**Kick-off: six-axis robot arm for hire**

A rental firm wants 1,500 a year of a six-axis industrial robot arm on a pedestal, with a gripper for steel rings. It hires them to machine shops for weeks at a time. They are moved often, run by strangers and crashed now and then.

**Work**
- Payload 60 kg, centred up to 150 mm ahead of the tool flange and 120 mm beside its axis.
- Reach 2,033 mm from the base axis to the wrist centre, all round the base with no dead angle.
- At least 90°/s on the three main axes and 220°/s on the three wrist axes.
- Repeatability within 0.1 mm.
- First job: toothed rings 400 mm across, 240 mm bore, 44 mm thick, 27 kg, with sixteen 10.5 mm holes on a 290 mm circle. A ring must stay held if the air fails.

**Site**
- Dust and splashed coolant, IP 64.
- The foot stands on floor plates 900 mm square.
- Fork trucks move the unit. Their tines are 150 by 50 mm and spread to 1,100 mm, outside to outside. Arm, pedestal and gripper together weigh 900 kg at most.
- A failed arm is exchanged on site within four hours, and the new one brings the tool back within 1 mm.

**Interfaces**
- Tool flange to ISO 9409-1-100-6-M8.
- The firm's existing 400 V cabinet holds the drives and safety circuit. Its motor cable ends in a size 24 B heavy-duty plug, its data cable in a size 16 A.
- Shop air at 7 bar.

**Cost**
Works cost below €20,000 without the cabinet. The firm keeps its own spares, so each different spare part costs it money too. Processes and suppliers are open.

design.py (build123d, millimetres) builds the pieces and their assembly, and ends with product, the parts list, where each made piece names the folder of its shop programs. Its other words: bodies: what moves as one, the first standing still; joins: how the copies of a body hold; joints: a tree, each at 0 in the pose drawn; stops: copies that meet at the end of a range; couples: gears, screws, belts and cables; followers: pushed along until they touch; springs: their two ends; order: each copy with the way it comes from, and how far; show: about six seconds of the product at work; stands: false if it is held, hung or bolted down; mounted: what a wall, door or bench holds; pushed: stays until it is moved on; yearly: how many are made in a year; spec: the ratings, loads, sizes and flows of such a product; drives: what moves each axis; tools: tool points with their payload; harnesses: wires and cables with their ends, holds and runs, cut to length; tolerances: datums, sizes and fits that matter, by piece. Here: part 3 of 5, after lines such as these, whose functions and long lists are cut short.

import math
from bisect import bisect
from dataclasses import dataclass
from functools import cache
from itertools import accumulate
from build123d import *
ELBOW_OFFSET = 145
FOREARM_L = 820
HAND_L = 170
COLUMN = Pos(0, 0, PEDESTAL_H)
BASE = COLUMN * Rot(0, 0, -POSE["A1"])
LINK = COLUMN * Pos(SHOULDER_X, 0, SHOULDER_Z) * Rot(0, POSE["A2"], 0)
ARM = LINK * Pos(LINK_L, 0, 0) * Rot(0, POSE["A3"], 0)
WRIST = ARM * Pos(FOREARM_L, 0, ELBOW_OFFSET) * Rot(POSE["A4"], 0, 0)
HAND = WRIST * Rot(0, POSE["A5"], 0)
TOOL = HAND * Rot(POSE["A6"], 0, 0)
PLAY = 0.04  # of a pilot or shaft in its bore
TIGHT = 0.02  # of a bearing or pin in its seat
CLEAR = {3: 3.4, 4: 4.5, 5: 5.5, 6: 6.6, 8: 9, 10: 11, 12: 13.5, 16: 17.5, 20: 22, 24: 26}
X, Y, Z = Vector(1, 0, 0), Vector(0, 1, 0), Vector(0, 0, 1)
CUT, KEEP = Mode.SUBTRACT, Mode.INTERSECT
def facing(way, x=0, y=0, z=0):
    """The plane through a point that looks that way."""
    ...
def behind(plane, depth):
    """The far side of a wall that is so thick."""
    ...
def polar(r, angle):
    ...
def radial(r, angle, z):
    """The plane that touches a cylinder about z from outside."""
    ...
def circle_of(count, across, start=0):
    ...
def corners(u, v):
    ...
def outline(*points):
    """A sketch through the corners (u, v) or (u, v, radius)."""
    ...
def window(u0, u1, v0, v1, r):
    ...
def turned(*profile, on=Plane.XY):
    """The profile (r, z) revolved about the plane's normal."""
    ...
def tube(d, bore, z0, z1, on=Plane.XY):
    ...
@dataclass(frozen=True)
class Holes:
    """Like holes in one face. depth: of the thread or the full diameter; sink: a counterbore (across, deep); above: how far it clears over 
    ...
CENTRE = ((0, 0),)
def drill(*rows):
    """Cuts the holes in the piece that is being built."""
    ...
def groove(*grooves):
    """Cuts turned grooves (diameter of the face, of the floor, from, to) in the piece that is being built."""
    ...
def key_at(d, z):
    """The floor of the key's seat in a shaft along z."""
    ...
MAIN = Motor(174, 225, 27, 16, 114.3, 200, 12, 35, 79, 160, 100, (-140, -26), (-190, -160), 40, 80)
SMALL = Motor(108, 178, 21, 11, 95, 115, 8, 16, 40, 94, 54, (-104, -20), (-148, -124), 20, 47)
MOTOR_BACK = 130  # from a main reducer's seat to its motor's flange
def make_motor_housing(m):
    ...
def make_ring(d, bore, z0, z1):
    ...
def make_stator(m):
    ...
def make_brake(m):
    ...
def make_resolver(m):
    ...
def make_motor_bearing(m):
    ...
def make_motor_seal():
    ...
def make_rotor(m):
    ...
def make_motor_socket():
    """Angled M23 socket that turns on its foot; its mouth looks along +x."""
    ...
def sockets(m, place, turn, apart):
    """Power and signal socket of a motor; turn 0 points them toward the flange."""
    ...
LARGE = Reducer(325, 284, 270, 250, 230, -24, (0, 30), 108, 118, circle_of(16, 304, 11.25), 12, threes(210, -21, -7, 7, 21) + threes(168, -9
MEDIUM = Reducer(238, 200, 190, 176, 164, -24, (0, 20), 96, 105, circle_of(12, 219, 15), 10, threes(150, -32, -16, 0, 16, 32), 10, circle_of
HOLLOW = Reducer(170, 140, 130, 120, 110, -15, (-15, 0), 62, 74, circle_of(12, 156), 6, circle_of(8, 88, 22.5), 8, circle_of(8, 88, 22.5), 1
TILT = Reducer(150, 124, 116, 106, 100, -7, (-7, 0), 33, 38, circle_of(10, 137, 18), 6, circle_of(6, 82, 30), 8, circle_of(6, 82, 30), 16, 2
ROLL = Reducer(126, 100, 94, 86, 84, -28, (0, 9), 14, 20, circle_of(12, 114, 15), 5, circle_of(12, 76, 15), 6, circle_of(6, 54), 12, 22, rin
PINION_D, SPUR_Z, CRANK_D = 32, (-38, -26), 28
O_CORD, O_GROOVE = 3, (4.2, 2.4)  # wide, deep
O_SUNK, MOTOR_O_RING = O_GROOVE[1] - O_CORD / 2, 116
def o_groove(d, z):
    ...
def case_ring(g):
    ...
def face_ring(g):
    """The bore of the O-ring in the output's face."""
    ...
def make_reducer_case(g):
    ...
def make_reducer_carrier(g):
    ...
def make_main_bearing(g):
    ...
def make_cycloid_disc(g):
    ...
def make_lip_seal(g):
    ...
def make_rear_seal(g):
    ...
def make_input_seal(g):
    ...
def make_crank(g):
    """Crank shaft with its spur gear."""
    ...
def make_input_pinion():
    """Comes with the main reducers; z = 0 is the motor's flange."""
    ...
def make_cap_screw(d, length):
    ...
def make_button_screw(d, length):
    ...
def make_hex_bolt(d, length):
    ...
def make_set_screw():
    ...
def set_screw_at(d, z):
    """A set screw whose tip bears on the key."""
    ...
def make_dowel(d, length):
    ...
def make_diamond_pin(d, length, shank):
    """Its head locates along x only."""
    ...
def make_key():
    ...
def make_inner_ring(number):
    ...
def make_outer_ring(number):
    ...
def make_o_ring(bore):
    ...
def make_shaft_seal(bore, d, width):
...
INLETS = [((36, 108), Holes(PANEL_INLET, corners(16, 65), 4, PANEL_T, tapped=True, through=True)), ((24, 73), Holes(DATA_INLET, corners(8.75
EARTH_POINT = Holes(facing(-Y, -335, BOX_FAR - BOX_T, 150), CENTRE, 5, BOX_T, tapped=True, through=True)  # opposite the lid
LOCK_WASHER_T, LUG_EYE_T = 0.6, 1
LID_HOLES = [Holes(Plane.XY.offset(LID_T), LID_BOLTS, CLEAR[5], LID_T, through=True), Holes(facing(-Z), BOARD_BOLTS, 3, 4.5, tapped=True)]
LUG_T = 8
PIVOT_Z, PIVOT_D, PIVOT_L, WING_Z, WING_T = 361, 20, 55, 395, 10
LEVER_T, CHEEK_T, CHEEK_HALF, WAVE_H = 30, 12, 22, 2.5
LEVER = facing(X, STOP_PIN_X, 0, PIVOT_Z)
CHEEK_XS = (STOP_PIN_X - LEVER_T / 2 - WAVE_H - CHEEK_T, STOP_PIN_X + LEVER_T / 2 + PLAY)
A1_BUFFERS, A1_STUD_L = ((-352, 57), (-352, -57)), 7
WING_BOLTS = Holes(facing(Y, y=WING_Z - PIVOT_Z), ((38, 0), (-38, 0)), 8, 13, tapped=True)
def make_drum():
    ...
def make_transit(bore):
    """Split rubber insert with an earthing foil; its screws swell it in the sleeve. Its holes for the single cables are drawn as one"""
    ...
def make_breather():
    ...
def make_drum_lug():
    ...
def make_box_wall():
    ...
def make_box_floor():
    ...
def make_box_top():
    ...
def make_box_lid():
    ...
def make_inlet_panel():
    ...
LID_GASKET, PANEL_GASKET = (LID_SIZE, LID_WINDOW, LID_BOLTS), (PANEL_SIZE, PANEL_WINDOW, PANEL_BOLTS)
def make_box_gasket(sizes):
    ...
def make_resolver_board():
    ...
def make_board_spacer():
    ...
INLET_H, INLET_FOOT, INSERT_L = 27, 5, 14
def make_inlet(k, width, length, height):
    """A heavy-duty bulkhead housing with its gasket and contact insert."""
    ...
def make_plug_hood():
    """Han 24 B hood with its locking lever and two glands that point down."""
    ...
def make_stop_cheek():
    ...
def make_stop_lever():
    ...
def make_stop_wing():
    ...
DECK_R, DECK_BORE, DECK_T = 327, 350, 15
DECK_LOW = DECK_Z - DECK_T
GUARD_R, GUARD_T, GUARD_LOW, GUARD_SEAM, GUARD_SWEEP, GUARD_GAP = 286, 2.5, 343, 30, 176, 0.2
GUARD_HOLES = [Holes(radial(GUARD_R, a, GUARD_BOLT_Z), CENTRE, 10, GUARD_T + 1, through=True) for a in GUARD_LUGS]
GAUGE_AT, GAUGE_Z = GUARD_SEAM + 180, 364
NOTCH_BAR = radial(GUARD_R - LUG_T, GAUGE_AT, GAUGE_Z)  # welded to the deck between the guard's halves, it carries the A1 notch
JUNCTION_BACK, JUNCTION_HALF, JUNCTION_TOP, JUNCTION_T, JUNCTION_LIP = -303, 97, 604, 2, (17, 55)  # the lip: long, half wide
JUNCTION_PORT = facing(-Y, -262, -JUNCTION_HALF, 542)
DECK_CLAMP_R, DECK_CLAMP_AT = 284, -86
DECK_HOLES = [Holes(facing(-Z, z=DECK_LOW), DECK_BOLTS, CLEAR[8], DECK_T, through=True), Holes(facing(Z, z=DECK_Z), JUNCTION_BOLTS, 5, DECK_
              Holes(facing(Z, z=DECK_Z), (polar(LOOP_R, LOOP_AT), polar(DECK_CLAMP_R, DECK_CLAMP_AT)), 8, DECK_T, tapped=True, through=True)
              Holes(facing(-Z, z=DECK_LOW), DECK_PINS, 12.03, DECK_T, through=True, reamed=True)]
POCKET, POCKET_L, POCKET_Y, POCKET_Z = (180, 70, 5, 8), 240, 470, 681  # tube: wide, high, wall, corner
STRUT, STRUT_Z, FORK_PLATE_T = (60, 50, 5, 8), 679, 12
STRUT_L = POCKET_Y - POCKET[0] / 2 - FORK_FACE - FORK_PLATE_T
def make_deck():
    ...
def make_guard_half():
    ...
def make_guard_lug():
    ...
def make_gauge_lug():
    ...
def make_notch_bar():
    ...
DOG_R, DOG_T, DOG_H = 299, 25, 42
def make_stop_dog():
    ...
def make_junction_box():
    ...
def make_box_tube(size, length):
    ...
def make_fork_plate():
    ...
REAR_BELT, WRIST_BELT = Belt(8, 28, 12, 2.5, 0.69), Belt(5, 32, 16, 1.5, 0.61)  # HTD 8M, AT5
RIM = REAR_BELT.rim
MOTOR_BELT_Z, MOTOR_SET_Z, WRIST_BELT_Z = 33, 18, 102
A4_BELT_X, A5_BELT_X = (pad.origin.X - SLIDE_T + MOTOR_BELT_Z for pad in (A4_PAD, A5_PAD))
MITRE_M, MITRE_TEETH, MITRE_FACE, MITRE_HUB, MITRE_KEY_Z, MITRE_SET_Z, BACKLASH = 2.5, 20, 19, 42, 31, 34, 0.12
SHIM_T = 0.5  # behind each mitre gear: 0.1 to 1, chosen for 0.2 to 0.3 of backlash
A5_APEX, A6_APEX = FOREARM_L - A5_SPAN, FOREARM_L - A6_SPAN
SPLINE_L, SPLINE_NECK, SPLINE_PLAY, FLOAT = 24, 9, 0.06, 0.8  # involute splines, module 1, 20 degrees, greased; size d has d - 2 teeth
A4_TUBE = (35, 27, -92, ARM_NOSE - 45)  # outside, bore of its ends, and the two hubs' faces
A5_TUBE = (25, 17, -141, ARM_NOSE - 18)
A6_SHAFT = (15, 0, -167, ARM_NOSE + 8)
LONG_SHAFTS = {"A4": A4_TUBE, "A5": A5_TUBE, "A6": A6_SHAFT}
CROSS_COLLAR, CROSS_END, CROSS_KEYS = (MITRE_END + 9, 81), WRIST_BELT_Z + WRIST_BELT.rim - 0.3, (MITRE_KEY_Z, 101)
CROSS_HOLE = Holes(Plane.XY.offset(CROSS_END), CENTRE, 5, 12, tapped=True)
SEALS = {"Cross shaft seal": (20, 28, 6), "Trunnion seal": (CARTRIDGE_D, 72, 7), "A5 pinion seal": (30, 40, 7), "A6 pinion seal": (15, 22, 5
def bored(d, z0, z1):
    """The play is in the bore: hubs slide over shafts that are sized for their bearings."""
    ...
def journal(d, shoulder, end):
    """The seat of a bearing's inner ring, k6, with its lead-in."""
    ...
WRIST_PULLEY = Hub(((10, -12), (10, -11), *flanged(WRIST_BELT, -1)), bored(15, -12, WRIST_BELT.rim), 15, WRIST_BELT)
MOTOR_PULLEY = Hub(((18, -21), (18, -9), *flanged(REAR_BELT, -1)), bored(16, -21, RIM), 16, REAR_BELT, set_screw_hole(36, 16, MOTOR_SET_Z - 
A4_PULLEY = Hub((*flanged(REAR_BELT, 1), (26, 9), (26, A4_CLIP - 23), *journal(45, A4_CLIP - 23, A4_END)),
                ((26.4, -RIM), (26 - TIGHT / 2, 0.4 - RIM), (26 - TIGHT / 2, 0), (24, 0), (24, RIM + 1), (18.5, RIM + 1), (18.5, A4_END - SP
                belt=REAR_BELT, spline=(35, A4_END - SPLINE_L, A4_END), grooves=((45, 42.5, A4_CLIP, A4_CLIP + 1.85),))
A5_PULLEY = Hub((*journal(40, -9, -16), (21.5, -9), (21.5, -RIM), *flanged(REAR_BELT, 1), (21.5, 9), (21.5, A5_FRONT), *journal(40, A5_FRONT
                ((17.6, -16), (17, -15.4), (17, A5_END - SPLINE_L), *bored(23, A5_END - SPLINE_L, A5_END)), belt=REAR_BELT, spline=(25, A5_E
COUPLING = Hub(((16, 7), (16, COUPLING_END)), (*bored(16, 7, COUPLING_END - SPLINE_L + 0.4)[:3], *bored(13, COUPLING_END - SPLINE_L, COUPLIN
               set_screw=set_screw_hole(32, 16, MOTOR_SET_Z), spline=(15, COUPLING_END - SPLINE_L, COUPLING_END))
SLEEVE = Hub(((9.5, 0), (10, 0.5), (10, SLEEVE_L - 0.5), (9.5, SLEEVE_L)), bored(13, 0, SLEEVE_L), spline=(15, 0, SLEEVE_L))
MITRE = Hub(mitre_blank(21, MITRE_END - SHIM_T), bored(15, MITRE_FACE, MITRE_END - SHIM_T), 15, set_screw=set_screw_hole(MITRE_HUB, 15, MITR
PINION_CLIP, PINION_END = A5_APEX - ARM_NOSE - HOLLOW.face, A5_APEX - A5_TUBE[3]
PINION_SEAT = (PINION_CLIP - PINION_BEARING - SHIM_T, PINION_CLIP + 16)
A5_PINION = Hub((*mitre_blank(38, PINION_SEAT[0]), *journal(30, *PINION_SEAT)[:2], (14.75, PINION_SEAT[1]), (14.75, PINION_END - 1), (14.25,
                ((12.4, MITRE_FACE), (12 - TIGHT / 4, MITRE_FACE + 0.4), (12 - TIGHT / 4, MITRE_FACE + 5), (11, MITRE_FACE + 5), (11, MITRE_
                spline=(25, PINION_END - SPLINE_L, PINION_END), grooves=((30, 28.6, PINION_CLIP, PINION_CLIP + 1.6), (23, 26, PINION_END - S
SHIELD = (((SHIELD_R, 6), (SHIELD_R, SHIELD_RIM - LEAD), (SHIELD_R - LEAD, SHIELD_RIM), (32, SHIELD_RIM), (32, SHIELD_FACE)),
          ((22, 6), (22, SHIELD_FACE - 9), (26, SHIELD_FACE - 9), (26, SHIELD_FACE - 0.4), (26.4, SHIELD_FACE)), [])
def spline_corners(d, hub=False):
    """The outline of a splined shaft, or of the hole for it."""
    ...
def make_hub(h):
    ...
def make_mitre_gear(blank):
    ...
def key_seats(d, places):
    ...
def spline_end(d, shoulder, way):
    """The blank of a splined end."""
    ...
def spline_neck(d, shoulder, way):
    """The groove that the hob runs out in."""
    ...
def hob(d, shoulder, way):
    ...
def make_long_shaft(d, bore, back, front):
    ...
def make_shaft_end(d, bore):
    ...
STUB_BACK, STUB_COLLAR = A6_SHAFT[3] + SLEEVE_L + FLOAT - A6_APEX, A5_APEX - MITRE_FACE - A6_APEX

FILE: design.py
A6_STUB = (*spline_end(15, STUB_BACK, -1), (7.5, STUB_COLLAR), (9, STUB_COLLAR), (9, MITRE_FACE - 1), *journal(15, MITRE_FACE - 1, MITRE_END + 9))


def make_a6_pinion_shaft():
    with BuildPart() as p:
        revolve(Plane.XZ * outline((0, A6_STUB[0][1]), *A6_STUB, (0, A6_STUB[-1][1])), Axis.Z)
        groove(spline_neck(15, STUB_BACK, -1))
        add(hob(15, STUB_BACK, -1), mode=CUT)
        key_seats(15, CROSS_KEYS[:1])
    return p.part


CROSS_SHAFT = (*journal(15, CROSS_COLLAR[0], MITRE_FACE), (10, CROSS_COLLAR[0]), (10, CROSS_COLLAR[1] - 1.5), (9.4, CROSS_COLLAR[1]), *journal(15, CROSS_COLLAR[1], CROSS_END))


def make_cross_shaft():
    with BuildPart() as p:
        revolve(Plane.XZ * outline((0, MITRE_FACE), *CROSS_SHAFT, (0, CROSS_END)), Axis.Z)
        key_seats(15, CROSS_KEYS)
        drill(CROSS_HOLE)
    return p.part


def make_turned_piece(outside, inside, holes, grooves=()):
    with BuildPart() as p:
        revolve(Plane.XZ * outline(*outside, *reversed(inside)), Axis.Z)
        groove(*grooves)
        drill(*holes)
    return p.part


TRUNNION_R, BEARING_R, TRUNNION, CARTRIDGE_RING = (CARTRIDGE_D - PLAY / 2) / 2, (32 - TIGHT) / 2, (32, 41), 72
CARTRIDGE = ((*journal(55, *TRUNNION[::-1]), (TRUNNION_R - 0.4, TRUNNION[1]), (TRUNNION_R, TRUNNION[1] + 1), (TRUNNION_R, CARTRIDGE_SEAT), (40, CARTRIDGE_SEAT), (40, 88), (24, 88), (24, 90)),
             ((23, TRUNNION[0]), (23, 41), (16.5, 41), (BEARING_R, 41.5), (BEARING_R, CROSS_COLLAR[0]), (14, CROSS_COLLAR[0]), (14, CROSS_COLLAR[1]), (BEARING_R, CROSS_COLLAR[1]), (BEARING_R, 89.5), (16.5, 90)),
             [Holes(Plane.XY.offset(88), CARTRIDGE_BOLTS, CLEAR[5], 6, through=True)], [o_groove(CARTRIDGE_D, CARTRIDGE_RING)])
A4_HOUSING = (((101, 0), (102, 1), (102, 10), (90, 36), (85, 67), (84, 69)), bored(HOLLOW.body, 0, 69),
              [Holes(Plane.XY.offset(14), NOSE_BOLTS, CLEAR[6], 14, through=True, sink=(12, 0), above=40), HOLLOW.case_holes(facing(-Z), 13), gauge_notch(facing(Z, 0, GAUGE_R, 69))])
FLANGE_SEAT = A6_SEAT.origin.X + ROLL.face
ISO_BOLTS, ISO_PIN = circle_of(6, 100, 30), ((50, 0),)  # ISO 9409-1-100-6-M8: centring bore 63 H7, outside 125, pin 8 H7
FLANGE_FACE = Plane.XY.offset(HAND_L)
TOOL_FLANGE = (((61.5, FLANGE_SEAT - 3), (62.5, FLANGE_SEAT - 2), (62.5, HAND_L - 1), (61.5, HAND_L)),
               ((ROLL.out / 2 + 0.5, FLANGE_SEAT - 3), (ROLL.out / 2, FLANGE_SEAT - 2.5), (ROLL.out / 2, FLANGE_SEAT), (0, FLANGE_SEAT), (0, HAND_L - 6), (31.5, HAND_L - 6), (31.5, HAND_L)),
               [Holes(FLANGE_FACE, ROLL.out_at, CLEAR[6], HAND_L - FLANGE_SEAT, through=True, sink=(10.5, 10)), Holes(FLANGE_FACE, ISO_BOLTS, 8, 14, tapped=True), Holes(FLANGE_FACE, ISO_PIN, 8, 10, reamed=True),
                Holes(radial(62.5, 180, HAND_L - 13), CENTRE, 6, 8, reamed=True)])


def eccentrics(g, on=Plane.XY):
    """The part of an input shaft that drives the discs, between the carrier's two plates."""
    return tube(g.centre + 0.94, g.centre - 2, g.level(1) - 0.45, g.level(3) - 0.05, on)


def make_a4_input():
    start = A4_TUBE[3] - ARM_NOSE
    with BuildPart() as p:
        add(eccentrics(HOLLOW))
        add(turned((17, start), (24, start), (24, 70), (20, 70), (20, 62), (18.5, 62), (18.5, start + SPLINE_L), (16.5, start + SPLINE_L), (16.5, start + 0.5)))
        extrude(Plane.XY.offset(start) * outline(*spline_corners(A4_TUBE[0], hub=True)), SPLINE_L, mode=CUT)
    return p.part


def make_a5_input():
    with BuildPart() as p:
        add(turned((0, 46), (TILT.centre / 2, 46), (TILT.centre / 2, 90), *journal(15, 90, CROSS_END), (0, CROSS_END)))
        add(eccentrics(TILT, facing(-Z, z=A5_SEAT.origin.Y)))
        key_seats(15, CROSS_KEYS[1:])
        drill(CROSS_HOLE)
    return p.part


def make_a6_input():
    with BuildPart() as p:
        add(turned((0, MITRE_FACE), *journal(15, MITRE_END, MITRE_FACE), (ROLL.centre / 2, MITRE_END), (ROLL.centre / 2, FLANGE_SEAT - 4), (0, FLANGE_SEAT - 4)))
        add(eccentrics(ROLL, facing(Z, z=A6_SEAT.origin.X)))
        key_seats(15, CROSS_KEYS[:1])
    return p.part


def make_pulley_flange():
    return make_ring(56, CLEAR[5], 0, 2)


def make_rear_belt():  # without its teeth
    d = 2 * REAR_BELT.r
    with BuildPart() as p:
        with BuildSketch():
            with Locations((REAR_SPAN / 2, 0)):
                SlotCenterToCenter(REAR_SPAN, d + 2 * REAR_BELT.back)
                SlotCenterToCenter(REAR_SPAN, d + 0.04, mode=CUT)
        extrude(amount=REAR_BELT.width / 2, both=True)
    return p.part


def belt_line(span, over):
    """All within a line that runs so far over two pulleys' tips and under the tension roller."""
    r, under = WRIST_BELT.r + over, ROLLER_D / 2 + 0.02 + WRIST_BELT.back - over
    roller, bends = Vector(span + ROLLER_BOLT[0] + ROLLER_THROW, ROLLER_BOLT[1]), []
    with BuildSketch() as s:
        with BuildLine():
            for centre, side in ((Vector(0, 0), 1), (Vector(span, 0), -1)):
                out = (roller - centre).normalized().rotate(Axis.Z, side * math.degrees(math.acos((r + under) / (roller - centre).length)))
                bends.append(roller - out * under)
                ThreePointArc(centre - Y * r, centre - X * side * r, centre + out * r)
                Line(centre + out * r, bends[-1])
            ThreePointArc(bends[0], roller - Y * under, bends[1])
            Line((0, -r), (span, -r))
        make_face()
    return s.sketch


def make_wrist_belt(span):  # without its teeth
    with BuildPart() as p:
        with BuildSketch():
            add(belt_line(span, WRIST_BELT.back))
            add(belt_line(span, 0.02), mode=CUT)
        extrude(amount=WRIST_BELT.width / 2, both=True)
    return p.part


# ---------------------------------------------------------------- gripper: a fork round the ring's rim, and a jaw with two pins that an air cylinder presses on it; x from the wrist centre
# The fork bears the ring's 43 N m across its plane and the pins bear it in its plane, both by their shape. A spring keeps the pins in when the air fails.
GRIP_BACK, GRIP_THROAT, GRIP_H, FINGER_TIP, POST_TIP, FINGER_R = 184, 204, 80, 280, 288, 22
RING_D, RING_BORE, RING_T, RING_TEETH = 400, 240, 44, 98
FINGER_Y, RIB_Y, POST_Y, JAW_X, JAW_T, JAW_STROKE = (-36, -RING_T / 2), RING_T / 2 + 1, (57, 78), (220, 274), 15, 18
CYLINDER_SEAT = facing(Y, 245, POST_Y[1])
CYLINDER_L, CYLINDER_BOLTS, PISTON, SPRING_SEAT = 80, corners(30, 30), (14, 28), 76
RING_X, RING_HOLES = GRIP_THROAT + 3 + RING_D / 2, circle_of(16, 290, 11.25)
RING_PIN_L, GUIDE_PINS = 28, ((-3, 28), (-3, -28))
GRIP_BOLTS = corners(11, 20)
UNION_OUTLETS = Holes(Plane.XY.offset(GRIP_BACK), ((15, 50), (-22, 50)), 8, 8.5, tapped=True, through=True)
UNION_ROTOR = (((31, HAND_L - 5), ((63 - PLAY) / 2, HAND_L - 4.5), ((63 - PLAY) / 2, HAND_L), (62.5, HAND_L), (62.5, GRIP_BACK - 1), (61.5, GRIP_BACK)), ((0, HAND_L - 5), (0, GRIP_BACK)),
               [Holes(Plane.XY.offset(GRIP_BACK), ISO_BOLTS, CLEAR[8], GRIP_BACK - HAND_L, through=True, sink=(14, 8.5)),
                Holes(Plane.XY.offset(GRIP_BACK), GRIP_BOLTS, 8, GRIP_BACK - HAND_L + 5, tapped=True, through=True), Holes(Plane.XY.offset(GRIP_BACK), ISO_PIN, 8.03, GRIP_BACK - HAND_L, through=True, reamed=True), UNION_OUTLETS])
UNION_ARM_Y, UNION_SPACER = 80, 3.5
UNION_INLETS = Holes(facing(Y, y=UNION_ARM_Y), ((143, 0), (171, 0)), 8, 9, tapped=True)
UNION_SCREW = Holes(facing(Y, TORQUE_POINT.on.origin.X, UNION_ARM_Y), CENTRE, CLEAR[6], 19, through=True, sink=(11, 9))
GRIPPER_SECTION = ((GRIP_BACK, FINGER_Y[0], 3), (FINGER_TIP, FINGER_Y[0]), (FINGER_TIP, FINGER_Y[1] - 2), (FINGER_TIP - 4, FINGER_Y[1]), (GRIP_THROAT, FINGER_Y[1], 2), (GRIP_THROAT, RIB_Y, 2),
                   (JAW_X[0] - 2, RIB_Y, 1), (JAW_X[0] - 2, POST_Y[0], 2), (JAW_X[1] + 2, POST_Y[0], 2), (JAW_X[1] + 2, RIB_Y, 1), (POST_TIP - 5, RIB_Y), (POST_TIP, RIB_Y + 3), (POST_TIP, POST_Y[1], 2),
                   (GRIP_THROAT, POST_Y[1], 3), (GRIP_BACK, 36, 3))
GRIPPER_HOLES = [Holes(facing(X, GRIP_THROAT), GRIP_BOLTS, CLEAR[8], GRIP_THROAT - GRIP_BACK, through=True, sink=(14, 9)), Holes(CYLINDER_SEAT, CYLINDER_BOLTS, 8, 13, tapped=True),
                 Holes(CYLINDER_SEAT, CENTRE, 22, POST_Y[1] - POST_Y[0], through=True), Holes(CYLINDER_SEAT, GUIDE_PINS, 12 - TIGHT, POST_Y[1] - POST_Y[0], through=True, reamed=True)]
JAW_FACE = facing(-Y, CYLINDER_SEAT.origin.X, RING_T / 2)
JAW_SCREW = Holes(Plane.XY, CENTRE, CLEAR[10], JAW_T, through=True, sink=(19, 6))
JAW_BUSHES = Holes(Plane.XY, GUIDE_PINS, 14, JAW_T, through=True, reamed=True)
RING_PINS = Holes(facing(Z, RING_X - JAW_FACE.origin.X), RING_HOLES[7:9], 10, JAW_T, through=True, reamed=True)
ROD_END = Holes(facing(-Z, z=RING_T / 2 + JAW_T - POST_Y[1]), CENTRE, 10, 15, tapped=True)
CYLINDER_PORTS = Holes(facing(-Y, y=-38.5), ((0, 7), (0, CYLINDER_L - 7)), 8, 9, tapped=True)


def make_union_stator():
    """The rotary union's ring; its arm holds it to the tilting housing, so that the hoses don't turn with A6."""
    under = TORQUE_POINT.on.origin.Y + UNION_SPACER
    with BuildPart() as p:
        extrude(outline((109, under, 2), (GRIP_BACK - 1, under), (GRIP_BACK - 1, UNION_ARM_Y, 2), (109, UNION_ARM_Y, 2)), 10, both=True)
        add(tube(134, 125.06, HAND_L + 1, GRIP_BACK - 1, facing(X)))
        drill(UNION_INLETS, UNION_SCREW)
    return p.part


def make_gripper_body():
    with BuildPart() as p:
        extrude(outline(*GRIPPER_SECTION), GRIP_H / 2, both=True)
        with BuildSketch(facing(-Y)):  # the finger's round tip
            add(window(FINGER_TIP - FINGER_R, POST_TIP, -GRIP_H, GRIP_H, 1))
            add(window(0, FINGER_TIP, -GRIP_H / 2, GRIP_H / 2, FINGER_R), mode=CUT)
        extrude(amount=-FINGER_Y[0], mode=CUT)
        drill(*GRIPPER_HOLES)
    return p.part


def make_gripper_jaw():
    with BuildPart() as p:
        extrude(window(*[x - JAW_FACE.origin.X for x in JAW_X], -GRIP_H / 2, GRIP_H / 2, 3), -JAW_T)
        drill(JAW_SCREW, JAW_BUSHES, RING_PINS)
    return p.part


def make_cylinder_barrel():
    with BuildPart() as p:
        extrude(window(-38.5, 38.5, -38.5, 38.5, 7), CYLINDER_L)
        add(turned((0, 0), (10.03, 0), (10.03, 12), (31.53, 12), (31.53, PISTON[1] + JAW_STROKE), (21, PISTON[1] + JAW_STROKE), (21, SPRING_SEAT), (0, SPRING_SEAT)), mode=CUT)
        drill(Holes(Plane.XY.offset(CYLINDER_L), CYLINDER_BOLTS, CLEAR[8], CYLINDER_L, through=True), CYLINDER_PORTS)
    return p.part


def make_cylinder_piston():
    with BuildPart() as p:
        add(turned((0, ROD_END.on.origin.Z), (10, ROD_END.on.origin.Z), (10, PISTON[0]), (31.5, PISTON[0]), (31.5, PISTON[1]), (0, PISTON[1])))
        drill(ROD_END)
    return p.part


def make_work_ring():
    h = RING_T / 2
    with BuildPart() as p:
        add(turned((RING_BORE / 2, -h, 2), (RING_D / 2, -h, 2), (RING_D / 2, h, 2), (RING_BORE / 2, h, 2)))
        with BuildSketch():  # its teeth have straight flanks
            with PolarLocations(RING_D / 2, RING_TEETH):
                add(outline((-8, -1.6), (1, -5), (1, 5), (-8, 1.6)))
        extrude(amount=h, both=True, mode=CUT)
        drill(Holes(Plane.XY.offset(h), RING_HOLES, 10.5, RING_T, through=True))
    return p.part


# ---------------------------------------------------------------- places
CASES = [COLUMN * A1_SEAT.location, COLUMN * A2_SEAT.location, ARM * A3_SEAT.location]
CARRIERS = [BASE * A1_SEAT.location, LINK * A2_OUT.location, LINK * A3_OUT.location]
MAIN_MOTORS = [frame * behind(pad, 0).location * Rot(0, 0, 180) for frame, pad in ((COLUMN, A1_PAD), (COLUMN, A2_PAD), (ARM, A3_PAD))]
SLIDES = [ARM * pad.location for pad in WRIST_PADS[:2]]
WRIST_MOTORS = [ARM * behind(pad, -lift).location * Rot(0, 0, turn) for pad, lift, turn in zip(WRIST_PADS, (SLIDE_T, SLIDE_T, 0), (0, 0, 90))]
MAIN_SOCKETS = [s for place, turn in zip(MAIN_MOTORS, (0, -90, 125)) for s in sockets(MAIN, place, turn, -34)]
WRIST_SOCKETS = [s for place, turn in zip(WRIST_MOTORS, (0, 0, 50)) for s in sockets(SMALL, place, turn, 34)]
A4_CASE, A4_CARRIER = ARM * A4_SEAT.location, WRIST * facing(X, ARM_NOSE - FOREARM_L).location
A5_CASE, A5_CARRIER = WRIST * A5_SEAT.location, HAND * A5_SEAT.location
A6_CASE, A6_CARRIER = HAND * A6_SEAT.location, TOOL * A6_SEAT.location
HALF_TOOTH = 180 / MITRE_TEETH
SHAFTS = WRIST * Rot(90 - HALF_TOOTH, 0, 0) * facing(X, -FOREARM_L).location  # keys up, z from A3
WRIST_ROTORS = [*WRIST_MOTORS[:2], SHAFTS * Pos(0, 0, ARM_BACK)]
A5_MITRE, A6_MITRE = SHAFTS * facing(-Z, z=A5_APEX).location, SHAFTS * Pos(0, 0, A6_APEX)
A5_INPUT, A6_INPUT = WRIST * facing(Y).location, HAND * Rot(HALF_TOOTH, 0, 0) * facing(X).location
CARTRIDGES = [WRIST * axis.location for axis in CROSS_AXES]
CROSS = [*CARTRIDGES[:2], HAND * CROSS_AXES[2].location]
BEARINGS_6002 = [c * Pos(0, 0, MITRE_END) for c in (*CARTRIDGES, A6_MITRE)]
SEALED_6002 = [c * Pos(0, 0, CROSS_COLLAR[1]) for c in CARTRIDGES]  # outside the lip seals, greased for life
FLANGE = TOOL * facing(X).location
GUARDS = [COLUMN * Rot(0, 0, GUARD_SEAM + turn) for turn in (0, -GUARD_SWEEP)]
FORKS = [COLUMN * Pos(FORK_X, 0) * Rot(0, 0, turn) for turn in (0, 180)]
SLEEVES = [COLUMN * JUNCTION_PORT.location, *[LINK * port.location for port in LINK_PORTS], *[ARM * port.location for port in ARM_PORTS]]
CLAMPS = [BASE * BASE_CLAMP.on.location * Rot(0, 0, LOOP_AT + 90), COLUMN * Pos(*polar(LOOP_R, LOOP_AT), DECK_LOW) * Rot(0, 0, LOOP_AT + 90) * Rot(180, 0, 0),
          COLUMN * Pos(*polar(DECK_CLAMP_R, DECK_CLAMP_AT), DECK_Z) * Rot(0, 0, DECK_CLAMP_AT + 90)]
GAUGES = [BASE * radial(GUARD_R + GAUGE_L, GAUGE_AT, GAUGE_Z).location, *[LINK * on.location for on in LINK_GAUGES], *[WRIST * on.location for on in WRIST_GAUGES]]
TIES = [ARM * h.on.location for h in TIE_HOLES]
GUIDES = [ARM * h.on.location for h in GUIDE_HOLES]
LINE_FITTINGS = [place * Rot(0, 0, turn) for place, turn in zip(UNION_INLETS.places(HAND) + PURGE_HOLE.places(ARM), (240, 240, 180))]
TOOL_FITTINGS = [place * Rot(0, 0, turn) for place, turn in zip(UNION_OUTLETS.places(FLANGE) + CYLINDER_PORTS.places(TOOL * CYLINDER_SEAT.location), (0, 50, 180, 180))]
EARTHS = EARTH_POINT.places(BASE) + COLUMN_EARTH.places(COLUMN) + LINK_EARTH.places(LINK) + ARM_EARTH.places(ARM)
ROLLERS = [WRIST * cheek.location * Pos(*ROLLER_BOLT) for cheek in CHEEKS]
PLUGS = [*[h.places(COLUMN)[0] for h in COLUMN_PLUGS], *[h.places(LINK)[0] for h in LINK_PLUGS]]
OIL_PLUGS = [place for h, frame in ((BASE_DRAIN, BASE), (A3_DRAIN, ARM), *[(h, WRIST) for _, h in FORK_OIL], *[(h, HAND) for _, h in TILT_OIL]) for place in h.places(frame, -1.5)]
BUFFERS = [h.places(frame)[0] for holes, frame in ((A2_STOP.holes, COLUMN), (A3_STOP.holes, ARM), (A5_STOP_HOLES, WRIST)) for h in holes]
SHAFT_ENDS = {axis: [SHAFTS * facing(-Z, z=back + FLOAT).location, SHAFTS * Pos(0, 0, front - FLOAT)] for axis, (*_, back, front) in LONG_SHAFTS.items()}
SHIELD_BEARING = SHAFTS * Pos(0, 0, A5_BELT_X - 16)


def copies(piece, places):
    return [place * piece for place in places]


def up(places, z):
    return [place * Pos(0, 0, z) for place in places]


def levels(g, places, *steps):
    return [place * Pos(0, 0, g.level(k)) for place in places for k in steps]


def spread(places, points, z=0, flip=0):
    return [place * Pos(u, v, z) * Rot(flip, 0, 0) for place in places for u, v in points]


if __name__ == "__main__":
    assembly = Compound(children=[
        BASE * make_pedestal(),  # Pedestal-1
        BASE * make_base_frame(),  # Base frame-1
        BASE * Pos(*FOOT_PINS[0], -FOOT_PIN_SHANK) * make_dowel(20, 40),  # Foot pin-1
        BASE * Pos(*FOOT_PINS[1], -FOOT_PIN_SHANK) * make_diamond_pin(20, 40, FOOT_PIN_SHANK),  # Diamond pin-1
        *copies(make_cap_screw(20, 50), BASE_BOLTS.places(BASE)),  # Foot screw
        BASE * make_drum(),  # Drum-1

        *copies(make_drum_lug(), [BASE * Pos(0, 0, FOOT_H) * Rot(0, 0, math.degrees(math.atan2(v, u))) for u, v in DRUM_BOLTS.at]),  # Drum lug
        *copies(make_cap_screw(8, 20), DRUM_BOLTS.places(BASE, LUG_T)),  # Drum screw
        *copies(make_dowel(12, 24), DRUM_PINS.places(BASE, LUG_T - 24)),  # Drum pin
        *copies(make_ring(TRANSIT_D + 2 * TRANSIT_WALL, TRANSIT_D, 0, TRANSIT_L), [BASE * on.location for on in TRANSITS]),  # Transit sleeve
        BASE * TRANSITS[0].location * make_transit(TRANSIT_BORES[0]),  # Motor cable transit-1
        BASE * TRANSITS[1].location * make_transit(TRANSIT_BORES[1]),  # Resolver cable transit-1
        BASE * make_box_wall(),  # Box wall-1
        BREATHER.places(BASE * Pos(0, 0, BOX_LOW - BOX_T))[0] * make_breather(),  # Breather-1
        BASE * PANEL.location * make_box_gasket(PANEL_GASKET),  # Panel gasket-1
        BASE * PANEL_SEAT.location * make_inlet_panel(),  # Inlet panel-1
        *copies(make_button_screw(5, 12), spread([BASE * PANEL_SEAT.location], PANEL_BOLTS, PANEL_T)),  # Panel screw
        BASE * Pos(0, 0, BOX_LOW - BOX_T) * make_box_floor(),  # Box floor-1
        BASE * Pos(0, 0, BOX_HIGH) * make_box_top(),  # Box top-1
        BASE * LID.location * make_box_gasket(LID_GASKET),  # Lid gasket-1
        BASE * LID_SEAT.location * make_box_lid(),  # Box lid-1
        *copies(make_button_screw(5, 16), LID_HOLES[0].places(BASE * LID_SEAT.location)),  # Lid screw
        BASE * BOARD.location * make_resolver_board(),  # Resolver board-1
        *copies(make_board_spacer(), spread([BASE * BOARD.location], BOARD_BOLTS)),  # Board spacer
        *copies(make_cap_screw(3, 6), spread([BASE * BOARD.location], BOARD_BOLTS, BOARD_T)),  # Board screw
        BASE * MOTOR_INLET.location * make_inlet(0, 43, 118, INLET_H),  # Motor inlet-1
        BASE * MOTOR_INLET.offset(INLET_H).location * make_plug_hood(),  # Plug hood-1
        BASE * DATA_INLET.location * make_inlet(1, 29, 78, 22),  # Data inlet-1
        *copies(make_cap_screw(4, 10), INLETS[0][1].places(BASE * PANEL_SEAT.location, INLET_FOOT)),  # Inlet screw
        *copies(make_cap_screw(3, 10), INLETS[1][1].places(BASE, INLET_FOOT)),  # Data inlet screw
        *copies(make_ring(10, 5.3, 0, LOCK_WASHER_T), EARTHS),  # Earth lock washer
        *copies(make_cap_screw(5, 8), up(EARTHS[:3], LOCK_WASHER_T + LUG_EYE_T)),  # Earth screw
        EARTHS[3] * Pos(0, 0, LOCK_WASHER_T + LUG_EYE_T) * make_cap_screw(5, 10),  # Arm earth screw-1
        *copies(make_stop_cheek(), [BASE * facing(X, x, 0, PIVOT_Z).location for x in CHEEK_XS]),  # Stop cheek
        BASE * LEVER.location * make_stop_lever(),  # Stop lever-1
        BASE * Pos(0, 0, WING_Z) * make_stop_wing(),  # Stop wing-1
        *copies(make_button_screw(8, 20), WING_BOLTS.places(BASE * LEVER.location, WING_T)),  # Wing screw with thread lock
        BASE * facing(X, CHEEK_XS[0] + 1, 0, PIVOT_Z).location * make_dowel(PIVOT_D, PIVOT_L),  # Pivot pin-1
        BASE * behind(LEVER, LEVER_T / 2).location * make_ring(36, 21, 0, WAVE_H),  # Wave washer-1
        *copies(make_buffer(30, 15, 8, A1_STUD_L), spread([BASE], A1_BUFFERS, BOX_TOP)),  # A1 buffer

        COLUMN * make_column(),  # Column-1
        COLUMN * make_deck(),  # Deck-1
        *copies(make_cap_screw(8, 35), DECK_HOLES[0].places(COLUMN)),  # Deck screw
        *copies(make_dowel(12, 32), COLUMN_PINS[0].places(COLUMN, DECK_T - 32)),  # Deck pin
        COLUMN * facing(X, DOG_R, 0, DECK_LOW).location * make_stop_dog(),  # Stop dog-1
        COLUMN * NOTCH_BAR.location * make_notch_bar(),  # Notch bar-1
        *copies(make_guard_half(), GUARDS),  # Guard half
        *copies(make_guard_lug(), [h.places(g, -GUARD_T - LUG_T - 0.22)[0] for g in GUARDS for h in GUARD_HOLES]),  # Guard lug
        *copies(make_button_screw(8, 10), [h.places(g)[0] for g in GUARDS for h in GUARD_HOLES]),  # Guard screw
        COLUMN * make_junction_box(),  # Junction box-1
        *copies(make_cap_screw(5, 12), DECK_HOLES[1].places(COLUMN, JUNCTION_T)),  # Junction screw
        *copies(make_fork_plate(), [f * facing(-Y, 0, -FORK_FACE, FORK_BOLT_Z).location for f in FORKS]),  # Pocket plate
        *copies(make_box_tube(STRUT, STRUT_L), [f * facing(-Y, 0, -FORK_FACE - FORK_PLATE_T, STRUT_Z).location for f in FORKS]),  # Pocket strut
        *copies(make_box_tube(POCKET, POCKET_L), [f * facing(X, -POCKET_L / 2, -POCKET_Y, POCKET_Z).location for f in FORKS]),  # Fork pocket
        *copies(make_hex_bolt(16, 35), [place for h in FORK_HOLES for place in h.places(COLUMN, FORK_PLATE_T)]),  # Pocket bolt with thread lock
        LINK * make_link_arm(),  # Link arm-1
        ARM * make_arm_housing(),  # Arm housing-1
        *copies(make_buffer(BUFFER_D, BUFFER_H, 10, 14), BUFFERS),  # Stop buffer
        *copies(make_screw_plug(16), PLUGS),  # Screw plug
        *copies(make_screw_plug(30), [h.places(ARM)[0] for h in BELT_PORTS]),  # Belt port plug
        *copies(make_taper_plug(), OIL_PLUGS),  # Oil plug
        GAUGES[0] * Pos(0, 0, -LUG_T) * Rot(0, 0, 180) * make_gauge_lug(),  # Gauge lug-1
        *copies(make_gauge_cartridge(), GAUGES),  # Gauge cartridge

        *copies(make_reducer_case(LARGE), CASES[:2]),  # Main reducer case
        *copies(make_reducer_carrier(LARGE), CARRIERS[:2]),  # Main reducer carrier
        *copies(make_main_bearing(LARGE), levels(LARGE, CARRIERS[:2], 0, 3)),  # Main reducer bearing
        *copies(make_cycloid_disc(LARGE), levels(LARGE, CARRIERS[:2], 1, 2)),  # Main reducer disc
        *copies(make_crank(LARGE), spread(CARRIERS[:2], LARGE.cranks)),  # Main reducer crank
        *copies(make_lip_seal(LARGE), CASES[:2]),  # Main reducer seal
        *copies(make_o_ring(case_ring(LARGE)), up(CASES[:2], LARGE.gland)),  # Main case O-ring
        *copies(make_o_ring(face_ring(LARGE)), up(CARRIERS[:2], LARGE.face - O_SUNK)),  # Main output O-ring
        *copies(make_cap_screw(12, 50), LARGE.case_screws(CASES[0]) + LARGE.case_screws(CASES[1])),  # Main case screw
        *copies(make_diamond_pin(10, 30, 12), [place * Pos(*g.pin_at[0], -12) * Rot(0, 0, 90) for place, g in zip(CASES, (LARGE, LARGE, MEDIUM))]),  # Case pin
        *copies(make_cap_screw(12, 50), BASE_OUTPUT.places(BASE)),  # Main output screw
        LINK * LINK_BOLTS[0].on.location * make_clamp_ring(LARGE),  # A2 clamp ring-1
        *copies(make_cap_screw(12, 55), LINK_BOLTS[0].places(LINK, CLAMP_RING_T)),  # A2 output screw
        CASES[2] * make_reducer_case(MEDIUM),  # A3 reducer case-1
        CARRIERS[2] * make_reducer_carrier(MEDIUM),  # A3 reducer carrier-1
        *copies(make_main_bearing(MEDIUM), levels(MEDIUM, CARRIERS[2:], 0, 3)),  # A3 reducer bearing
        *copies(make_cycloid_disc(MEDIUM), levels(MEDIUM, CARRIERS[2:], 1, 2)),  # A3 reducer disc
        *copies(make_crank(MEDIUM), spread(CARRIERS[2:], MEDIUM.cranks)),  # A3 reducer crank
        CASES[2] * make_lip_seal(MEDIUM),  # A3 reducer seal-1
        CASES[2] * Pos(0, 0, MEDIUM.gland) * make_o_ring(case_ring(MEDIUM)),  # A3 case O-ring-1
        CARRIERS[2] * Pos(0, 0, MEDIUM.face - O_SUNK) * make_o_ring(face_ring(MEDIUM)),  # A3 output O-ring-1
        *copies(make_cap_screw(10, 40), MEDIUM.case_screws(CASES[2])),  # A3 case screw
        LINK * LINK_BOLTS[1].on.location * make_clamp_ring(MEDIUM),  # A3 clamp ring-1
        *copies(make_cap_screw(10, 50), LINK_BOLTS[1].places(LINK, CLAMP_RING_T)),  # A3 output screw
        *copies(make_input_pinion(), MAIN_MOTORS[:2]),  # Main reducer input
        MAIN_MOTORS[2] * make_input_pinion(),  # A3 reducer input-1
        *copies(make_cap_screw(8, 40), up(MAIN_MOTORS, MOTOR_BACK + SPUR_Z[1])),  # Pinion screw with thread lock

        *copies(make_motor_housing(MAIN), MAIN_MOTORS),  # Main motor housing
        *copies(make_stator(MAIN), MAIN_MOTORS),  # Main motor stator
        *copies(make_rotor(MAIN), MAIN_MOTORS),  # Main motor rotor
        *copies(make_motor_bearing(MAIN), [m * Pos(0, 0, z) for m in MAIN_MOTORS for z in MAIN.bearings]),  # Main motor bearing
        *copies(make_motor_seal(), MAIN_MOTORS),  # Main motor seal
        *copies(make_brake(MAIN), MAIN_MOTORS),  # Main motor brake
        *copies(make_resolver(MAIN), MAIN_MOTORS),  # Main motor resolver
        *copies(make_motor_socket(), MAIN_SOCKETS),  # Main motor socket
        *copies(make_o_ring(MOTOR_O_RING), up(MAIN_MOTORS, O_GROOVE[1] / 2)),  # Motor O-ring
        *copies(make_cap_screw(12, 40), spread(MAIN_MOTORS, MAIN.bolts, -MAIN.plate, 180)),  # Main motor screw with sealant
        *copies(make_motor_housing(SMALL), WRIST_MOTORS),  # Wrist motor housing
        *copies(make_stator(SMALL), WRIST_MOTORS),  # Wrist motor stator
        *copies(make_rotor(SMALL), WRIST_ROTORS),  # Wrist motor rotor
        *copies(make_motor_bearing(SMALL), [m * Pos(0, 0, z) for m in WRIST_MOTORS for z in SMALL.bearings]),  # Wrist motor bearing
        *copies(make_brake(SMALL), WRIST_MOTORS),  # Wrist motor brake
        *copies(make_resolver(SMALL), WRIST_MOTORS),  # Wrist motor resolver
        *copies(make_motor_socket(), WRIST_SOCKETS),  # Wrist motor socket
        *copies(make_cap_screw(8, 20), spread(WRIST_MOTORS[:2], SMALL.bolts, -SMALL.plate, 180)),  # Wrist motor screw
        *copies(make_cap_screw(8, 25), spread(WRIST_MOTORS[2:], SMALL.bolts, -SMALL.plate, 180)),  # A6 motor screw
        SLIDES[0] * make_motor_slide(0),  # A4 motor slide-1
        SLIDES[1] * make_motor_slide(90),  # A5 motor slide-1
        *copies(make_ring(12, 6.4, 0, 1.6), spread(SLIDES, SLIDE_BOLTS, SLIDE_T)),  # Slide washer
        *copies(make_cap_screw(6, 25), spread(SLIDES, SLIDE_BOLTS, SLIDE_T + 1.6)),  # Slide screw

        *copies(make_hub(MOTOR_PULLEY), up(WRIST_MOTORS[:2], MOTOR_BELT_Z)),  # Motor pulley
        WRIST_ROTORS[2] * make_hub(COUPLING),  # Coupling-1
        WRIST_MOTORS[2] * make_turned_piece(*SHIELD),  # Bearing shield-1
        SHIELD_BEARING * make_ring(51.5, 48.4, -2, 0),  # Preload washer-1
        SHAFTS * Pos(0, 0, A4_BELT_X) * make_hub(A4_PULLEY),  # A4 pulley-1
        SHAFTS * Pos(0, 0, REAR_BEARING_X) * make_circlip(42.5, 1.75),  # Pulley circlip-1
        SHAFTS * Pos(0, 0, A5_BELT_X) * make_hub(A5_PULLEY),  # A5 pulley-1
        *copies(make_rear_belt(), [ARM * facing(X, x, 0, ELBOW_OFFSET).location * Rot(0, 0, turn) for x, turn in ((A4_BELT_X, 0), (A5_BELT_X, -90))]),  # Rear belt
        SHAFTS * make_long_shaft(*A4_TUBE),  # A4 drive tube-1
        SHAFTS * make_long_shaft(*A5_TUBE),  # A5 drive tube-1
        SHAFTS * make_long_shaft(*A6_SHAFT),  # A6 drive shaft-1
        *copies(make_shaft_end(*A4_TUBE[:2]), SHAFT_ENDS["A4"]),  # A4 shaft end
        *copies(make_shaft_end(*A5_TUBE[:2]), SHAFT_ENDS["A5"]),  # A5 shaft end
        *copies(make_shaft_end(*A6_SHAFT[:2]), SHAFT_ENDS["A6"]),  # A6 shaft end
        SHAFTS * Pos(0, 0, A6_SHAFT[3]) * make_hub(SLEEVE),  # Spline sleeve-1
        A6_MITRE * make_a6_pinion_shaft(),  # A6 pinion shaft-1
        A5_MITRE * Pos(0, 0, PINION_CLIP) * make_circlip(28.6, 1.5),  # Pinion circlip-1
        A5_MITRE * Pos(0, 0, PINION_SEAT[0]) * make_ring(42, 30.1, 0, SHIM_T),  # Pinion shim-1
        A5_MITRE * Pos(0, 0, PINION_CLIP + 5) * make_shaft_seal(*SEALS["A5 pinion seal"]),  # A5 pinion seal-1
        A5_MITRE * Pos(0, 0, MITRE_FACE + 6) * make_shaft_seal(*SEALS["A6 pinion seal"]),  # A6 pinion seal-1
        SHAFTS * Pos(0, 0, REAR_BEARING_X - 23) * make_inner_ring("3009"),  # 3009 inner ring-1
        SHAFTS * Pos(0, 0, REAR_BEARING_X - 23) * make_outer_ring("3009"),  # 3009 outer ring-1
        *copies(make_inner_ring("6808"), [SHAFTS * Pos(0, 0, A4_BELT_X - RIM), SHIELD_BEARING]),  # 6808 inner ring
        *copies(make_outer_ring("6808"), [SHAFTS * Pos(0, 0, A4_BELT_X - RIM), SHIELD_BEARING]),  # 6808 outer ring
        A5_MITRE * Pos(0, 0, PINION_CLIP - PINION_BEARING) * make_inner_ring("3206"),  # 3206 inner ring-1
        A5_MITRE * Pos(0, 0, PINION_CLIP - PINION_BEARING) * make_outer_ring("3206"),  # 3206 outer ring-1
        A5_MITRE * Pos(0, 0, MITRE_FACE) * make_inner_ring("6802"),  # 6802 inner ring-1
        A5_MITRE * Pos(0, 0, MITRE_FACE) * make_outer_ring("6802"),  # 6802 outer ring-1
        *copies(make_inner_ring("6002"), BEARINGS_6002),  # 6002 inner ring
        *copies(make_outer_ring("6002"), BEARINGS_6002),  # 6002 outer ring
        *copies(make_inner_ring("6002"), SEALED_6002),  # Sealed 6002 inner ring
        *copies(make_outer_ring("6002"), SEALED_6002),  # Sealed 6002 outer ring
        CARTRIDGES[2] * Pos(0, 0, TRUNNION[0]) * make_inner_ring("6811"),  # 6811 inner ring-1
        CARTRIDGES[2] * Pos(0, 0, TRUNNION[0]) * make_outer_ring("6811"),  # 6811 outer ring-1
        CARTRIDGES[2] * Pos(0, 0, TRUNNION[1] + 1) * make_shaft_seal(*SEALS["Trunnion seal"]),  # Trunnion seal-1

        A4_CASE * make_turned_piece(*A4_HOUSING),  # A4 housing-1
        *copies(make_cap_screw(6, 25), A4_HOUSING[2][0].places(A4_CASE)),  # Wrist screw
        A4_CASE * make_reducer_case(HOLLOW),  # A4 reducer case-1
        A4_CARRIER * make_reducer_carrier(HOLLOW),  # A4 reducer carrier-1
        *copies(make_main_bearing(HOLLOW), levels(HOLLOW, [A4_CARRIER], 0, 3)),  # A4 reducer bearing
        *copies(make_cycloid_disc(HOLLOW), levels(HOLLOW, [A4_CARRIER], 1, 2)),  # A4 reducer disc
        A4_CASE * make_lip_seal(HOLLOW),  # A4 reducer seal-1
        A4_CASE * make_rear_seal(HOLLOW),  # A4 reducer rear seal-1
        A4_CARRIER * make_input_seal(HOLLOW),  # A4 reducer input seal-1
        A4_CASE * Pos(0, 0, HOLLOW.gland) * make_o_ring(case_ring(HOLLOW)),  # A4 case O-ring-1
        A4_CARRIER * Pos(0, 0, HOLLOW.face - O_SUNK) * make_o_ring(face_ring(HOLLOW)),  # A4 output O-ring-1
        SHAFTS * Pos(0, 0, ARM_NOSE) * make_a4_input(),  # A4 reducer input-1
        *copies(make_cap_screw(6, 25), HOLLOW.case_screws(A4_CASE)),  # A4 case screw
        *copies(make_cap_screw(8, 100), HOLLOW.through_screws(A4_CARRIER)),  # A4 output screw
        WRIST * make_wrist_fork(),  # Wrist fork-1
        *copies(make_turned_piece(*CARTRIDGE), CARTRIDGES),  # Bearing cartridge
        *copies(make_o_ring(CARTRIDGE_D - 2 * O_GROOVE[1]), up(CARTRIDGES, CARTRIDGE_RING)),  # Cartridge O-ring
        *copies(make_shaft_seal(*SEALS["Cross shaft seal"]), up(CARTRIDGES, CROSS_COLLAR[1] - 8)),  # Cross shaft seal
        *copies(make_cap_screw(5, 16), [place for c in CARTRIDGES for place in CARTRIDGE[2][0].places(c)]),  # Cartridge screw
        *copies(make_cross_shaft(), CROSS),  # Cross shaft
        *copies(make_mitre_gear(MITRE), [*CROSS, A6_INPUT, A6_MITRE]),  # Mitre gear
        *copies(make_ring(21, 15.1, -SHIM_T, 0), up([*CROSS, A6_INPUT, A6_MITRE], MITRE_END)),  # Mitre shim
        A5_MITRE * make_mitre_gear(A5_PINION),  # Hollow mitre gear-1
        *copies(make_hub(WRIST_PULLEY), up([*CROSS, A5_INPUT], WRIST_BELT_Z)),  # Wrist pulley
        *copies(make_pulley_flange(), up([*CROSS, A5_INPUT], WRIST_BELT_Z + WRIST_BELT.rim)),  # Pulley flange
        *copies(make_button_screw(5, 12), up([*CROSS, A5_INPUT], WRIST_BELT_Z + WRIST_BELT.rim + 2)),  # Pulley screw with thread lock
        *copies(make_key(), [c * key_at(15, MITRE_KEY_Z).location for c in (*CROSS, A6_INPUT, A6_MITRE)] + [c * key_at(15, CROSS_KEYS[1]).location for c in (*CROSS, A5_INPUT)]),  # Key
        *copies(make_set_screw(), [c * set_screw_at(15, MITRE_SET_Z) for c in (*CROSS, A6_INPUT, A6_MITRE)] + [m * set_screw_at(SMALL.shaft, MOTOR_SET_Z) for m in WRIST_ROTORS]),  # Set screw with thread lock
        CARTRIDGES[0] * Pos(0, 0, WRIST_BELT_Z) * make_wrist_belt(A5_SPAN),  # A5 belt-1
        CARTRIDGES[1] * Pos(0, 0, WRIST_BELT_Z) * make_wrist_belt(A6_SPAN),  # A6 belt-1
        *copies(make_roller_core(), ROLLERS),  # Tension eccentric
        *copies(make_ring(ROLLER_D, ROLLER_CORE + 0.06, 1, ROLLER_H - 0.3), spread(ROLLERS, ((ROLLER_THROW, 0),))),  # Tension roller
        *copies(make_button_screw(8, 35), up(ROLLERS, ROLLER_H)),  # Roller screw with thread lock
        WRIST * CHEEKS[0].location * make_gasket(CHEEK_R),  # A6 gasket-1
        WRIST * CHEEKS[1].location * make_gasket(BULGE_R),  # A5 gasket-1
        WRIST * CHEEKS[0].offset(GASKET_T).location * make_wrist_cover(CHEEK_R),  # A6 belt cover-1
        WRIST * CHEEKS[1].offset(GASKET_T).location * make_wrist_cover(BULGE_R),  # A5 belt cover-1
        *copies(make_cap_screw(5, 30), [place for cheek in CHEEKS for place in COVER_HOLES.places(WRIST * cheek.offset(GASKET_T).location)]),  # Cover screw
        A5_CASE * make_reducer_case(TILT),  # A5 reducer case-1
        A5_CARRIER * make_reducer_carrier(TILT),  # A5 reducer carrier-1
        *copies(make_main_bearing(TILT), levels(TILT, [A5_CARRIER], 0, 3)),  # A5 reducer bearing
        *copies(make_cycloid_disc(TILT), levels(TILT, [A5_CARRIER], 1, 2)),  # A5 reducer disc
        A5_CASE * make_lip_seal(TILT),  # A5 reducer seal-1
        A5_CASE * make_rear_seal(TILT),  # A5 reducer rear seal-1
        A5_CARRIER * make_input_seal(TILT),  # A5 reducer input seal-1
        A5_CASE * Pos(0, 0, TILT.gland) * make_o_ring(case_ring(TILT)),  # A5 case O-ring-1
        A5_CARRIER * Pos(0, 0, TILT.face - O_SUNK) * make_o_ring(face_ring(TILT)),  # A5 output O-ring-1
        A5_INPUT * make_a5_input(),  # A5 reducer input-1
        *copies(make_cap_screw(6, 20), TILT.case_screws(A5_CASE)),  # A5 case screw
        *copies(make_cap_screw(8, 50), TILT.through_screws(A5_CARRIER)),  # A5 output screw
        HAND * make_tilting_housing(),  # Tilting housing-1
        A6_CASE * make_reducer_case(ROLL),  # A6 reducer case-1
        A6_CARRIER * make_reducer_carrier(ROLL),  # A6 reducer carrier-1
        *copies(make_main_bearing(ROLL), levels(ROLL, [A6_CARRIER], 0, 3)),  # A6 reducer bearing
        *copies(make_cycloid_disc(ROLL), levels(ROLL, [A6_CARRIER], 1, 2)),  # A6 reducer disc
        A6_CASE * make_lip_seal(ROLL),  # A6 reducer seal-1
        A6_CASE * Pos(0, 0, ROLL.gland) * make_o_ring(case_ring(ROLL)),  # A6 case O-ring-1
        A6_CARRIER * Pos(0, 0, ROLL.face - O_SUNK) * make_o_ring(face_ring(ROLL)),  # A6 output O-ring-1
        A6_INPUT * make_a6_input(),  # A6 reducer input-1
        *copies(make_cap_screw(5, 20), ROLL.case_screws(A6_CASE)),  # A6 case screw
        FLANGE * make_turned_piece(*TOOL_FLANGE),  # Tool flange-1
        *copies(make_cap_screw(6, 20), TOOL_FLANGE[2][0].places(FLANGE)),  # A6 output screw

        FLANGE * Pos(*ISO_PIN[0], HAND_L - 8) * make_dowel(8, 20),  # Flange pin-1
        FLANGE * make_turned_piece(*UNION_ROTOR),  # Union rotor-1
        HAND * make_union_stator(),  # Union stator-1
        TORQUE_POINT.places(HAND)[0] * make_ring(12, 6.4, 0, UNION_SPACER),  # Union spacer-1
        UNION_SCREW.places(HAND)[0] * make_cap_screw(6, 20),  # Union screw-1
        *copies(make_cap_screw(8, 16), UNION_ROTOR[2][0].places(FLANGE)),  # Flange screw

        TOOL * make_gripper_body(),  # Gripper finger-1
        *copies(make_dowel(12, POST_Y[1] - RIB_Y), GRIPPER_HOLES[3].places(TOOL, RIB_Y - POST_Y[1])),  # Guide pin
        *copies(make_ring(14, 12.06, -JAW_T, 0), JAW_BUSHES.places(TOOL * JAW_FACE.location)),  # Jaw bush
        *copies(make_dowel(10, RING_PIN_L), RING_PINS.places(TOOL * JAW_FACE.location, -JAW_T)),  # Ring pin
        *copies(make_cap_screw(8, 25), GRIPPER_HOLES[0].places(TOOL)),  # Gripper screw
        TOOL * CYLINDER_SEAT.location * make_cylinder_barrel(),  # Cylinder barrel-1
        TOOL * CYLINDER_SEAT.location * make_cylinder_piston(),  # Cylinder piston-1
        TOOL * CYLINDER_SEAT.offset(PISTON[1]).location * make_ring(40, 33, 0, SPRING_SEAT - PISTON[1]),  # Cylinder spring-1
        *copies(make_cap_screw(8, 90), GRIPPER_HOLES[1].places(TOOL, CYLINDER_L)),  # Cylinder screw
        TOOL * JAW_FACE.location * make_gripper_jaw(),  # Gripper jaw-1
        JAW_SCREW.places(TOOL * JAW_FACE.location)[0] * make_button_screw(10, 20),  # Jaw screw with thread lock-1
        TOOL * facing(Y, RING_X).location * make_work_ring(),  # Work ring-1

        *copies(make_hose_sleeve(), SLEEVES),  # Hose sleeve
        COLUMN * A2_GROMMET.location * make_grommet(A2_CABLE_HOLE.d, 19, GROMMET_L),  # Cable grommet-1
        LINK * LINK_EARTH_WAY.on.location * make_grommet(LINK_EARTH_WAY.d, 7, 14),  # Earth grommet-1
        *copies(make_hose_clamp(LOOP_D), CLAMPS[:2]),  # Loop clamp
        CLAMPS[2] * make_hose_clamp(HOSE_D),  # Hose clamp-1
        *copies(make_air_fitting(*LINE_FITTING), LINE_FITTINGS),  # Line fitting
        *copies(make_air_fitting(*TOOL_FITTING), TOOL_FITTINGS),  # Tool fitting
        *copies(make_tie_mount(), TIES),  # Tie mount
        *copies(make_line_guide(), GUIDES),  # Line guide
    ])


# ---------------------------------------------------------------- the product
ORANGE, DARK, BLACK, LIGHT = "#ee7433 paint", "#58585a paint", "#38383b paint", "#bfc0c2 paint"
IRON, CAST_AL, S235, S355, AL, C45, ALLOY = "ductile iron", "aluminium A356", "mild steel S235", "structural steel S355", "aluminium 6061-T6", "steel C45", "alloy steel 42CrMo4"


def n(name, *numbers):
    return [f"{name}-{k}" for k in numbers or (1,)]


def lot(name, count, which=1):
    """The copies of one set, where several like sets are numbered in turn."""
    return n(name, *range(count * (which - 1) + 1, count * which + 1))


def made(material, finish, *names):
    return {name: dict(folder=name.lower().replace(" ", "_"), material=material, finish=finish) for name in names}
